Teaching labs and small research groups want to watch water-based samples, often with cells in them, flow under an ordinary microscope. They need a ready-made flow chip with three separate straight channels, so that a sample, a repeat and a control can be run side by side. Each channel is fed by a syringe pump through a tube at one end and drained through a tube at the other. Either end may be the inlet.

The user has stages and boxes for standard microscope slides, and tubes or blunt steel pins of 18 gauge. The tubes must go in and come out by hand, without tools. The channels are lit from one side and viewed from the other. Most chips are used once, some are sterilised first, and a blocked channel must not burst the chip.

It is a middle-priced consumable: cost matters, but a leak or a blurred view matters more. The maker is a small laboratory-ware firm that can mill, drill, mould, cast, laser-cut, print, work glass, treat surfaces and assemble cleanly. It has the usual suppliers of sheet, resins, fittings, toolmaking and lithography.

| Need | Target or limit |
|---|---|
| Volume | 5,000 a year |
| Fit in slide holders (ISO 8037-1) | 75 to 76.2 x 25 to 26 x 1 to 1.2 mm where held |
| Free ends for clips and fingers | 20 mm or more each |
| Straight channel of constant width | 15 mm or more |
| View | both side walls within a 0.5 mm field |
| Water flow per channel at 0.35 bar | 0.8 ml/min or more |
| Liquid between the two tube tips | 5 µl or less per channel |
| Tubes | 1.2 to 1.3 mm outside; pushed in with 3 N or less; stay in, wet, at 0.35 bar |
| Blocked channel | chip stays joined at 1.5 bar |
| Cleaning | 70% ethanol; steam at 121 °C |

The designer's answer:

**What the chip has to withstand**

1. **Pressure is a small load and the hand is a large one.** At 0.35 bar the liquid pushes a 1.3 mm tube out with 0.035 N/mm² x 1.33 mm² = 0.05 N. The user pushes the tube in with up to 3 N. A blocked channel can reach 1.5 bar. I rate the chip at 0.41 bar in use and its joint at 2.1 bar, which leaves margin on both.

**Sealing six tubes without six fittings**

2. **A soft block on a hard, clear plate.** I weigh three layouts.
   - *Two glass plates, one etched.* This is clear and stands steam, but a rigid hole cannot grip both a 1.2 and a 1.3 mm tube. It needs six fittings a chip, or 30,000 a year.
   - *A moulded hard plastic chip.* It needs the same fittings, and acrylic and polystyrene soften below 121 °C.
   - *Clear silicone rubber on glass.* The rubber stretches round the tube, so the hole is the fitting. Both materials stand steam and ethanol. I take this one.

3. **The grooves go in the rubber.** Rubber copies a fine relief in one casting, and the glass stays a plain plate with no holes. The glass closes the grooves and forms their floor.

**Fitting the channels between the clips**

4. **The slide is soda-lime glass, 75 x 25 x 1 mm.** This is the smallest size the holders take, so it enters all of them. The corners are clipped 0.5 mm at 45° because sharp glass corners chip.

5. **The channels run along the slide.** Across it, 15 mm of constant width plus blends, pads and sealing land takes 24.25 mm of the 25 mm width. That leaves under 0.4 mm of glass at each edge for a holder. Lengthwise there are 35 mm between the free ends.

6. **The ports are 20 mm apart.** The 2 mm pads and their 0.5 mm blends leave 17.2 mm of constant width. Both ends are alike, so either may be the inlet.

7. **The rows are 5.5 mm apart.** That leaves 3.5 mm of land between neighbouring pads and 4.2 mm between 1.3 mm tubes. That is narrower than a fingertip, so fitting a tube or pin beside others takes care.

8. **The block is 26.5 x 17.5 mm at the glass.** The narrowest land, from an outer pad to the block's edge, is 2.25 mm. Bare glass is 24.25 mm at each end and 3.75 mm along each side.

**A channel that flows freely and stays in view**

9. **The channel is 0.2 mm wide and 0.1 mm deep.** The pressure drop is 12 x viscosity x length x flow / (width x depth³ x (1 - 0.63 depth/width)). Over 18 mm, water at 20 °C and 0.35 bar flows at about 1.3 ml/min. At 0.08 mm deep it would be about 0.7 ml/min, which fails. A deeper channel puts more out-of-focus liquid in the view.

10. **Depth is the critical size, held to 0.01 mm.** Flow goes roughly with its power of 2.5. At 0.09 mm it is still about 1.0 ml/min.

11. **The roof stays put.** It lifts by roughly pressure x width / modulus = 0.035 x 0.2 / 1.8 = 0.004 mm. A channel twice as wide would lift twice as much.

**The hole that is also the seal**

12. **The port is 0.95 mm.** That is 21 to 27% under the tubes. With a rubber modulus of 1.8 MPa, a 1.27 mm tube is pressed with 1.8 x (0.32 / 1.27) / 1.5 = 0.30 MPa. Pushed 2 mm in, at a friction of 1, it resists with π x 1.27 x 2 x 0.30 = 2.4 N. A 1.3 mm pin gives 2.6 N. Pulling out meets the same friction, so a hand can do it while the other holds the block. A bore 0.05 mm too small raises the 2.6 N to 3.0 N, which uses up the limit: the smallest bore and the stiffest cure allowed must be set before release.

13. **The bad case still holds.** Take a 1.2 mm pin, a bore 0.05 mm too large, a 1 MPa rubber and a wet friction of 0.2. The grip is 0.17 N against a push of 0.04 N. A softer cure is rejected.

14. **The block is 3.5 mm thick.** A tube 2 mm in stops 1.5 mm above the glass, so a push 1 mm too deep does not block the flow. Between the tips there are then about 3.2 µl: 0.4 in the channel, 0.6 in the pads and 2.2 in the ports. With the tubes equally deep, a 5 mm block would add 2.1 µl and miss the limit.

15. **The pads are 2 mm across.** Each port flares to 1.4 mm at its foot, where the punch enters. The foot can sit 0.3 mm off centre and still lie inside its pad.

**Joining without filling a 0.1 mm groove**

16. **A plasma bond.** Glue would creep into the grooves and touch the sample. A clamp would squeeze the soft channels and cover the view. Oxygen plasma lets silicone and glass bond directly, with no layer between. The program lists the join under glue, its nearest class, but no adhesive is used.

17. **The land carries the load.** At 2.1 bar one channel with its pads lifts with at most 0.21 N/mm² x 10 mm² = 2.1 N. The whole bond is about 434 mm². Peeling starts at the groove's edge, so burst has to be tested.

**Making 5,000 a year**

- **Slide:** scored and broken from 1 mm sheet, ground wet on edges and corners in packs with the faces covered, then washed. This asks for one thickness, straight edges and no holes.
- **Block:** two-part clear silicone (PDMS, mixed 10:1), degassed and poured onto a photoresist master, 15 at a time, so 334 pours a year before test samples and rejects. A steel injection mould is hard to justify at this volume, and cutter marks in it would show in the channels. The master gives all channels and pads one depth. It is drawn oversize for the 1 to 3% cure shrinkage.
- **Outline:** a frame with 15 windows forms the sides, which saves knife-cutting every block. The sides have 1° of draft so that the frame lifts off.
- **Ports:** cored after the cure with a hollow punch, from the channel side, where the pad shows the centre. Moulded holes would need 90 core pins standing on the master.
- **Bought:** glass sheet, silicone, and the master from a lithography service. The chip contains no bought parts.

**Order of assembly**

1. Check that all six punch cores are out of the block.
2. Wipe the slide with isopropanol and lift dust off the block with tape.
3. Give both bond faces 20 to 30 s of oxygen plasma.
4. Within 30 s lay the block straight down on the middle of the slide, dry, grooves down.
5. Press lightly for 20 s. Heavy pressure would bond the channels shut.
6. Bake for 30 min at 80 °C.
7. Test samples of each batch for flow and burst.

**Check against the brief**

| Target | Verdict |
|---|---|
| 5,000 a year | Met: 334 pours of 15, plus a few for test samples and rejects |
| Slide holders | Met at 75 x 25 x 1 mm, the lower limit of all three sizes; making tolerances may only go upward |
| Free ends 20 mm | Met: 24.25 mm |
| Constant width 15 mm | Met: 17.2 mm |
| Walls in a 0.5 mm field | Met for width: 0.2 mm apart; focusing at 40x is open |
| Flow 0.8 ml/min | Met by calculation for water at 20 °C: 1.3, or about 1.0 at the shallowest depth |
| Liquid 5 µl | Met: about 3.2 µl with tubes 2 mm in |
| Push 3 N | To be tested: 2.6 N estimated for the largest pin, but 3.0 N in a bore 0.05 mm too small |
| Tube stays in, wet | To be tested: about four times the liquid's push in the bad case |
| 1.5 bar blocked | To be tested: joint designed for 2.1 bar; a loose tube may leak first |
| Ethanol and steam | Materials suit both; the bond after steam, with ports open, is to be tested |
| Middle price | Not costed: materials, casting, punching, bonding and tests have to be priced |

**Trade-offs I accept, and two open points**

- The port has a plain mouth, so tube tips must be bevelled or deburred. A slanted push can crack the bore. Open: the brief wants no tools, so the mouth needs a lead-in cone, or the buyer must say whether tips come deburred.
- Prying at the block tears it.
- Tubes go in with the slide flat on the bench, because a scratched slide can break when it is bent.
- Silicone takes up small oily molecules and swells in hydrocarbons, so the chip is for water-based samples.
- The 1 mm glass floor rules out high-power objectives with a short working distance. Seen from above, the 3.4 mm rubber roof narrows the choice further. Also open: an ordinary 40x objective, with its field of about 0.5 mm, works at under 1 mm and focuses from neither side. Either the floor gets thinner under the channels, or the buyer confirms long-distance objectives.

design.py (build123d, millimetres) builds the pieces and their assembly, and ends with product, the parts list, where each made piece names the folder of its shop programs. Its other words: bodies: what moves as one, the first standing still; joins: how the copies of a body hold; order: each copy with the way it comes from, and how far; yearly: how many are made in a year; spec: the ratings, loads, sizes and flows of such a product.

FILE: design.py
from build123d import *

# Slide: mates with holders for ISO 8037-1 microscope slides
SLIDE_L = 75
SLIDE_W = 25
SLIDE_T = 1
CORNER = 0.5            # clipped at 45 degrees

# Channel block, centred on the slide. Its ports need a cured modulus of 1 MPa or more to grip.
BLOCK_L = 26.5          # at the bond face
BLOCK_W = 17.5
BLOCK_T = 3.5
DRAFT = 1               # the sides are cast in a lift-off frame instead of knife-cut
CHANNELS = 3
CHANNEL_PITCH = 5.5
CHANNEL_W = 0.2
CHANNEL_DEPTH = 0.1     # of channels and pads, held to 0.01 by the relief of the master
PORT_SPAN = 20          # from inlet to outlet
PAD_D = 2
PAD_BLEND = 0.5         # where a pad runs into its channel
PORT_D = 0.95           # punched after the cure; 21 to 27% under an 18 gauge pin or tube (ISO 9626, 1.2 to 1.3)
FOOT_D = 1.4            # each port flares at its pad, where the punch goes in

# Use
TUBE_DEPTH = 2          # how far a tube is pushed in
WORKING_BAR = 0.41      # 6 psi
BOND_BAR = 2.1          # 30 psi; a loose tube may leak before the bond does
TUBE_GRIP = 2.4         # N: the bore presses on a 1.27 tube with 0.3 MPa, at a friction of 1
TUBE_PUSH = 3           # N at most, with the slide flat on the bench
LIFT = 30               # clear of the stage
CLIP_TRAVEL = 5         # under the stage clips

ROWS = [(i - (CHANNELS - 1) / 2) * CHANNEL_PITCH for i in range(CHANNELS)]
PORTS = [(side * PORT_SPAN / 2, y) for y in ROWS for side in (-1, 1)]
TOP = SLIDE_T + BLOCK_T
HYDRAULIC_D = round(2 * CHANNEL_W * CHANNEL_DEPTH / (CHANNEL_W + CHANNEL_DEPTH), 2)     # a channel's equivalent bore
BARE_END = [-(SLIDE_L + BLOCK_L) / 4, 0, SLIDE_T / 2]
INLET = [-PORT_SPAN / 2, 0, TOP]


def make_slide():
    """Plain glass, the floor of all channels."""
    with BuildPart() as slide:
        with BuildSketch() as outline:
            Rectangle(SLIDE_L, SLIDE_W)
            chamfer(outline.vertices(), CORNER)
        extrude(amount=SLIDE_T)
    return slide.part


def channel_layout():
    """Separate straight channels, with a round pad at each end."""
    with BuildSketch() as layout:
        with Locations([(0, y) for y in ROWS]):
            Rectangle(PORT_SPAN, CHANNEL_W)
        with Locations(PORTS):
            Circle(PAD_D / 2)
        fillet(layout.vertices().filter_by(lambda v: abs(v.X) < PORT_SPAN / 2), PAD_BLEND)
    return layout.sketch


def make_channel_block():
    """Rubber block with its grooved bond face on z = 0."""
    with BuildPart() as block:
        with BuildSketch():
            Rectangle(BLOCK_L, BLOCK_W)
        extrude(amount=BLOCK_T, taper=DRAFT)
        extrude(channel_layout(), amount=CHANNEL_DEPTH, mode=Mode.SUBTRACT)

        # Ports from the pads up through the top face
        with Locations([Location((x, y, CHANNEL_DEPTH), (180, 0, 0)) for x, y in PORTS]):
            CounterSinkHole(PORT_D / 2, FOOT_D / 2, counter_sink_angle=90)
    return block.part


if __name__ == "__main__":
    assembly = Compound(children=[
        Location((0, 0, 0)) * make_slide(),  # Slide-1
        Location((0, 0, SLIDE_T)) * make_channel_block(),  # Channel block-1
    ])

product = {
    "name": "Three-channel PDMS chip on a glass slide",
    "yearly": 5000,
    "pieces": {
        "Slide": {"folder": "slide", "material": "soda-lime glass", "finish": "clear"},
        "Channel block": {"folder": "channel_block", "material": "silicone", "finish": "clear"},
    },
    "bodies": {"chip": ["Slide-1", "Channel block-1"]},
    "joins": [["Channel block-1", "Slide-1", "glue"]],
    "order": [
        {"put": ["Slide-1"],
         "how": "Wipe the slide with isopropanol and lift dust off the block with tape. "
                "Give both bond faces 20 to 30 s of oxygen plasma."},
        {"put": ["Channel block-1"], "from": [0, 0, 1], "travel": 10,
         "how": "Within 30 s lay the block on dry, grooves down, and press lightly for 20 s. "
                "Bake 30 min at 80 C. Test samples of each batch for flow and burst."},
    ],
    "spec": {
        "size": [SLIDE_L, SLIDE_W, TOP],
        "grams": 6.5,
        "mates": [["Slide-1", "slide"]],
        "wetted": ["Slide-1", "Channel block-1"],
        "meets": ["water", "ethanol", "autoclave"],
        "range_c": [4, 121],    # in use to 80; 121 only to sterilise, with the ports open
        "bar": WORKING_BAR,
        "loads": [{"in": "Channel block-1", "bar": BOND_BAR},
                  {"on": "Channel block-1", "newtons": TUBE_PUSH, "way": [0, 0, -1], "at": INLET}],
        # Either port may be the inlet. A channel passes about 1.5 ml of water a minute at the working pressure
        "flows": [{"of": "water", "bar": WORKING_BAR, "bore": HYDRAULIC_D,
                   "in": [-PORT_SPAN / 2, y, TOP - PORT_D / 2],
                   "out": [PORT_SPAN / 2, y, TOP - PORT_D / 2]} for y in ROWS],
        "acts": [
            {"act": "lift", "mate": "microscope stage", "from": 0, "to": LIFT,
             "grip": "Slide-1", "at": BARE_END,
             "by": ["weight"], "curve": [[0, 0.06], [LIFT, 0.06]], "source": "worked"},
            # The hand grips the tape, a mate from outside, and no piece of the chip moves
            {"act": "peel dust tape", "mate": "adhesive tape", "from": 0, "to": BLOCK_L,
             "at": [-BLOCK_L / 2, 0, TOP], "hold": "Slide-1",
             "by": ["adhesive"], "curve": [[0, 0], [2, 1], [BLOCK_L - 2, 0.8], [BLOCK_L, 0]],
             "source": "estimated"},
            {"act": "slide under stage clips", "mate": "microscope stage", "from": 0, "to": CLIP_TRAVEL,
             "grip": "Slide-1", "at": BARE_END,
             "by": ["friction of the stage clips"], "curve": [[0, 0], [1, 1.5], [CLIP_TRAVEL, 1.2]],
             "source": "estimated"},
            # In and out, at any port, the hand grips the tube, also a mate from outside
            {"act": "push tubing into port", "mate": "tubing 1.27", "from": 0, "to": TUBE_DEPTH,
             "at": INLET, "hold": "Slide-1",
             "by": ["friction of the stretched bore"], "curve": [[0, 0], [0.3, 1], [TUBE_DEPTH, TUBE_GRIP]],
             "source": "peak worked, entry estimated"},
            {"act": "pull tubing out of port", "mate": "tubing 1.27", "from": TUBE_DEPTH, "to": 0,
             "at": INLET, "hold": "Channel block-1",
             "by": ["friction of the stretched bore"], "curve": [[TUBE_DEPTH, 0], [1.8, TUBE_GRIP], [1.5, 1.8], [0, 0]],
             "source": "peak worked, breakaway estimated"},
        ],
    },
}
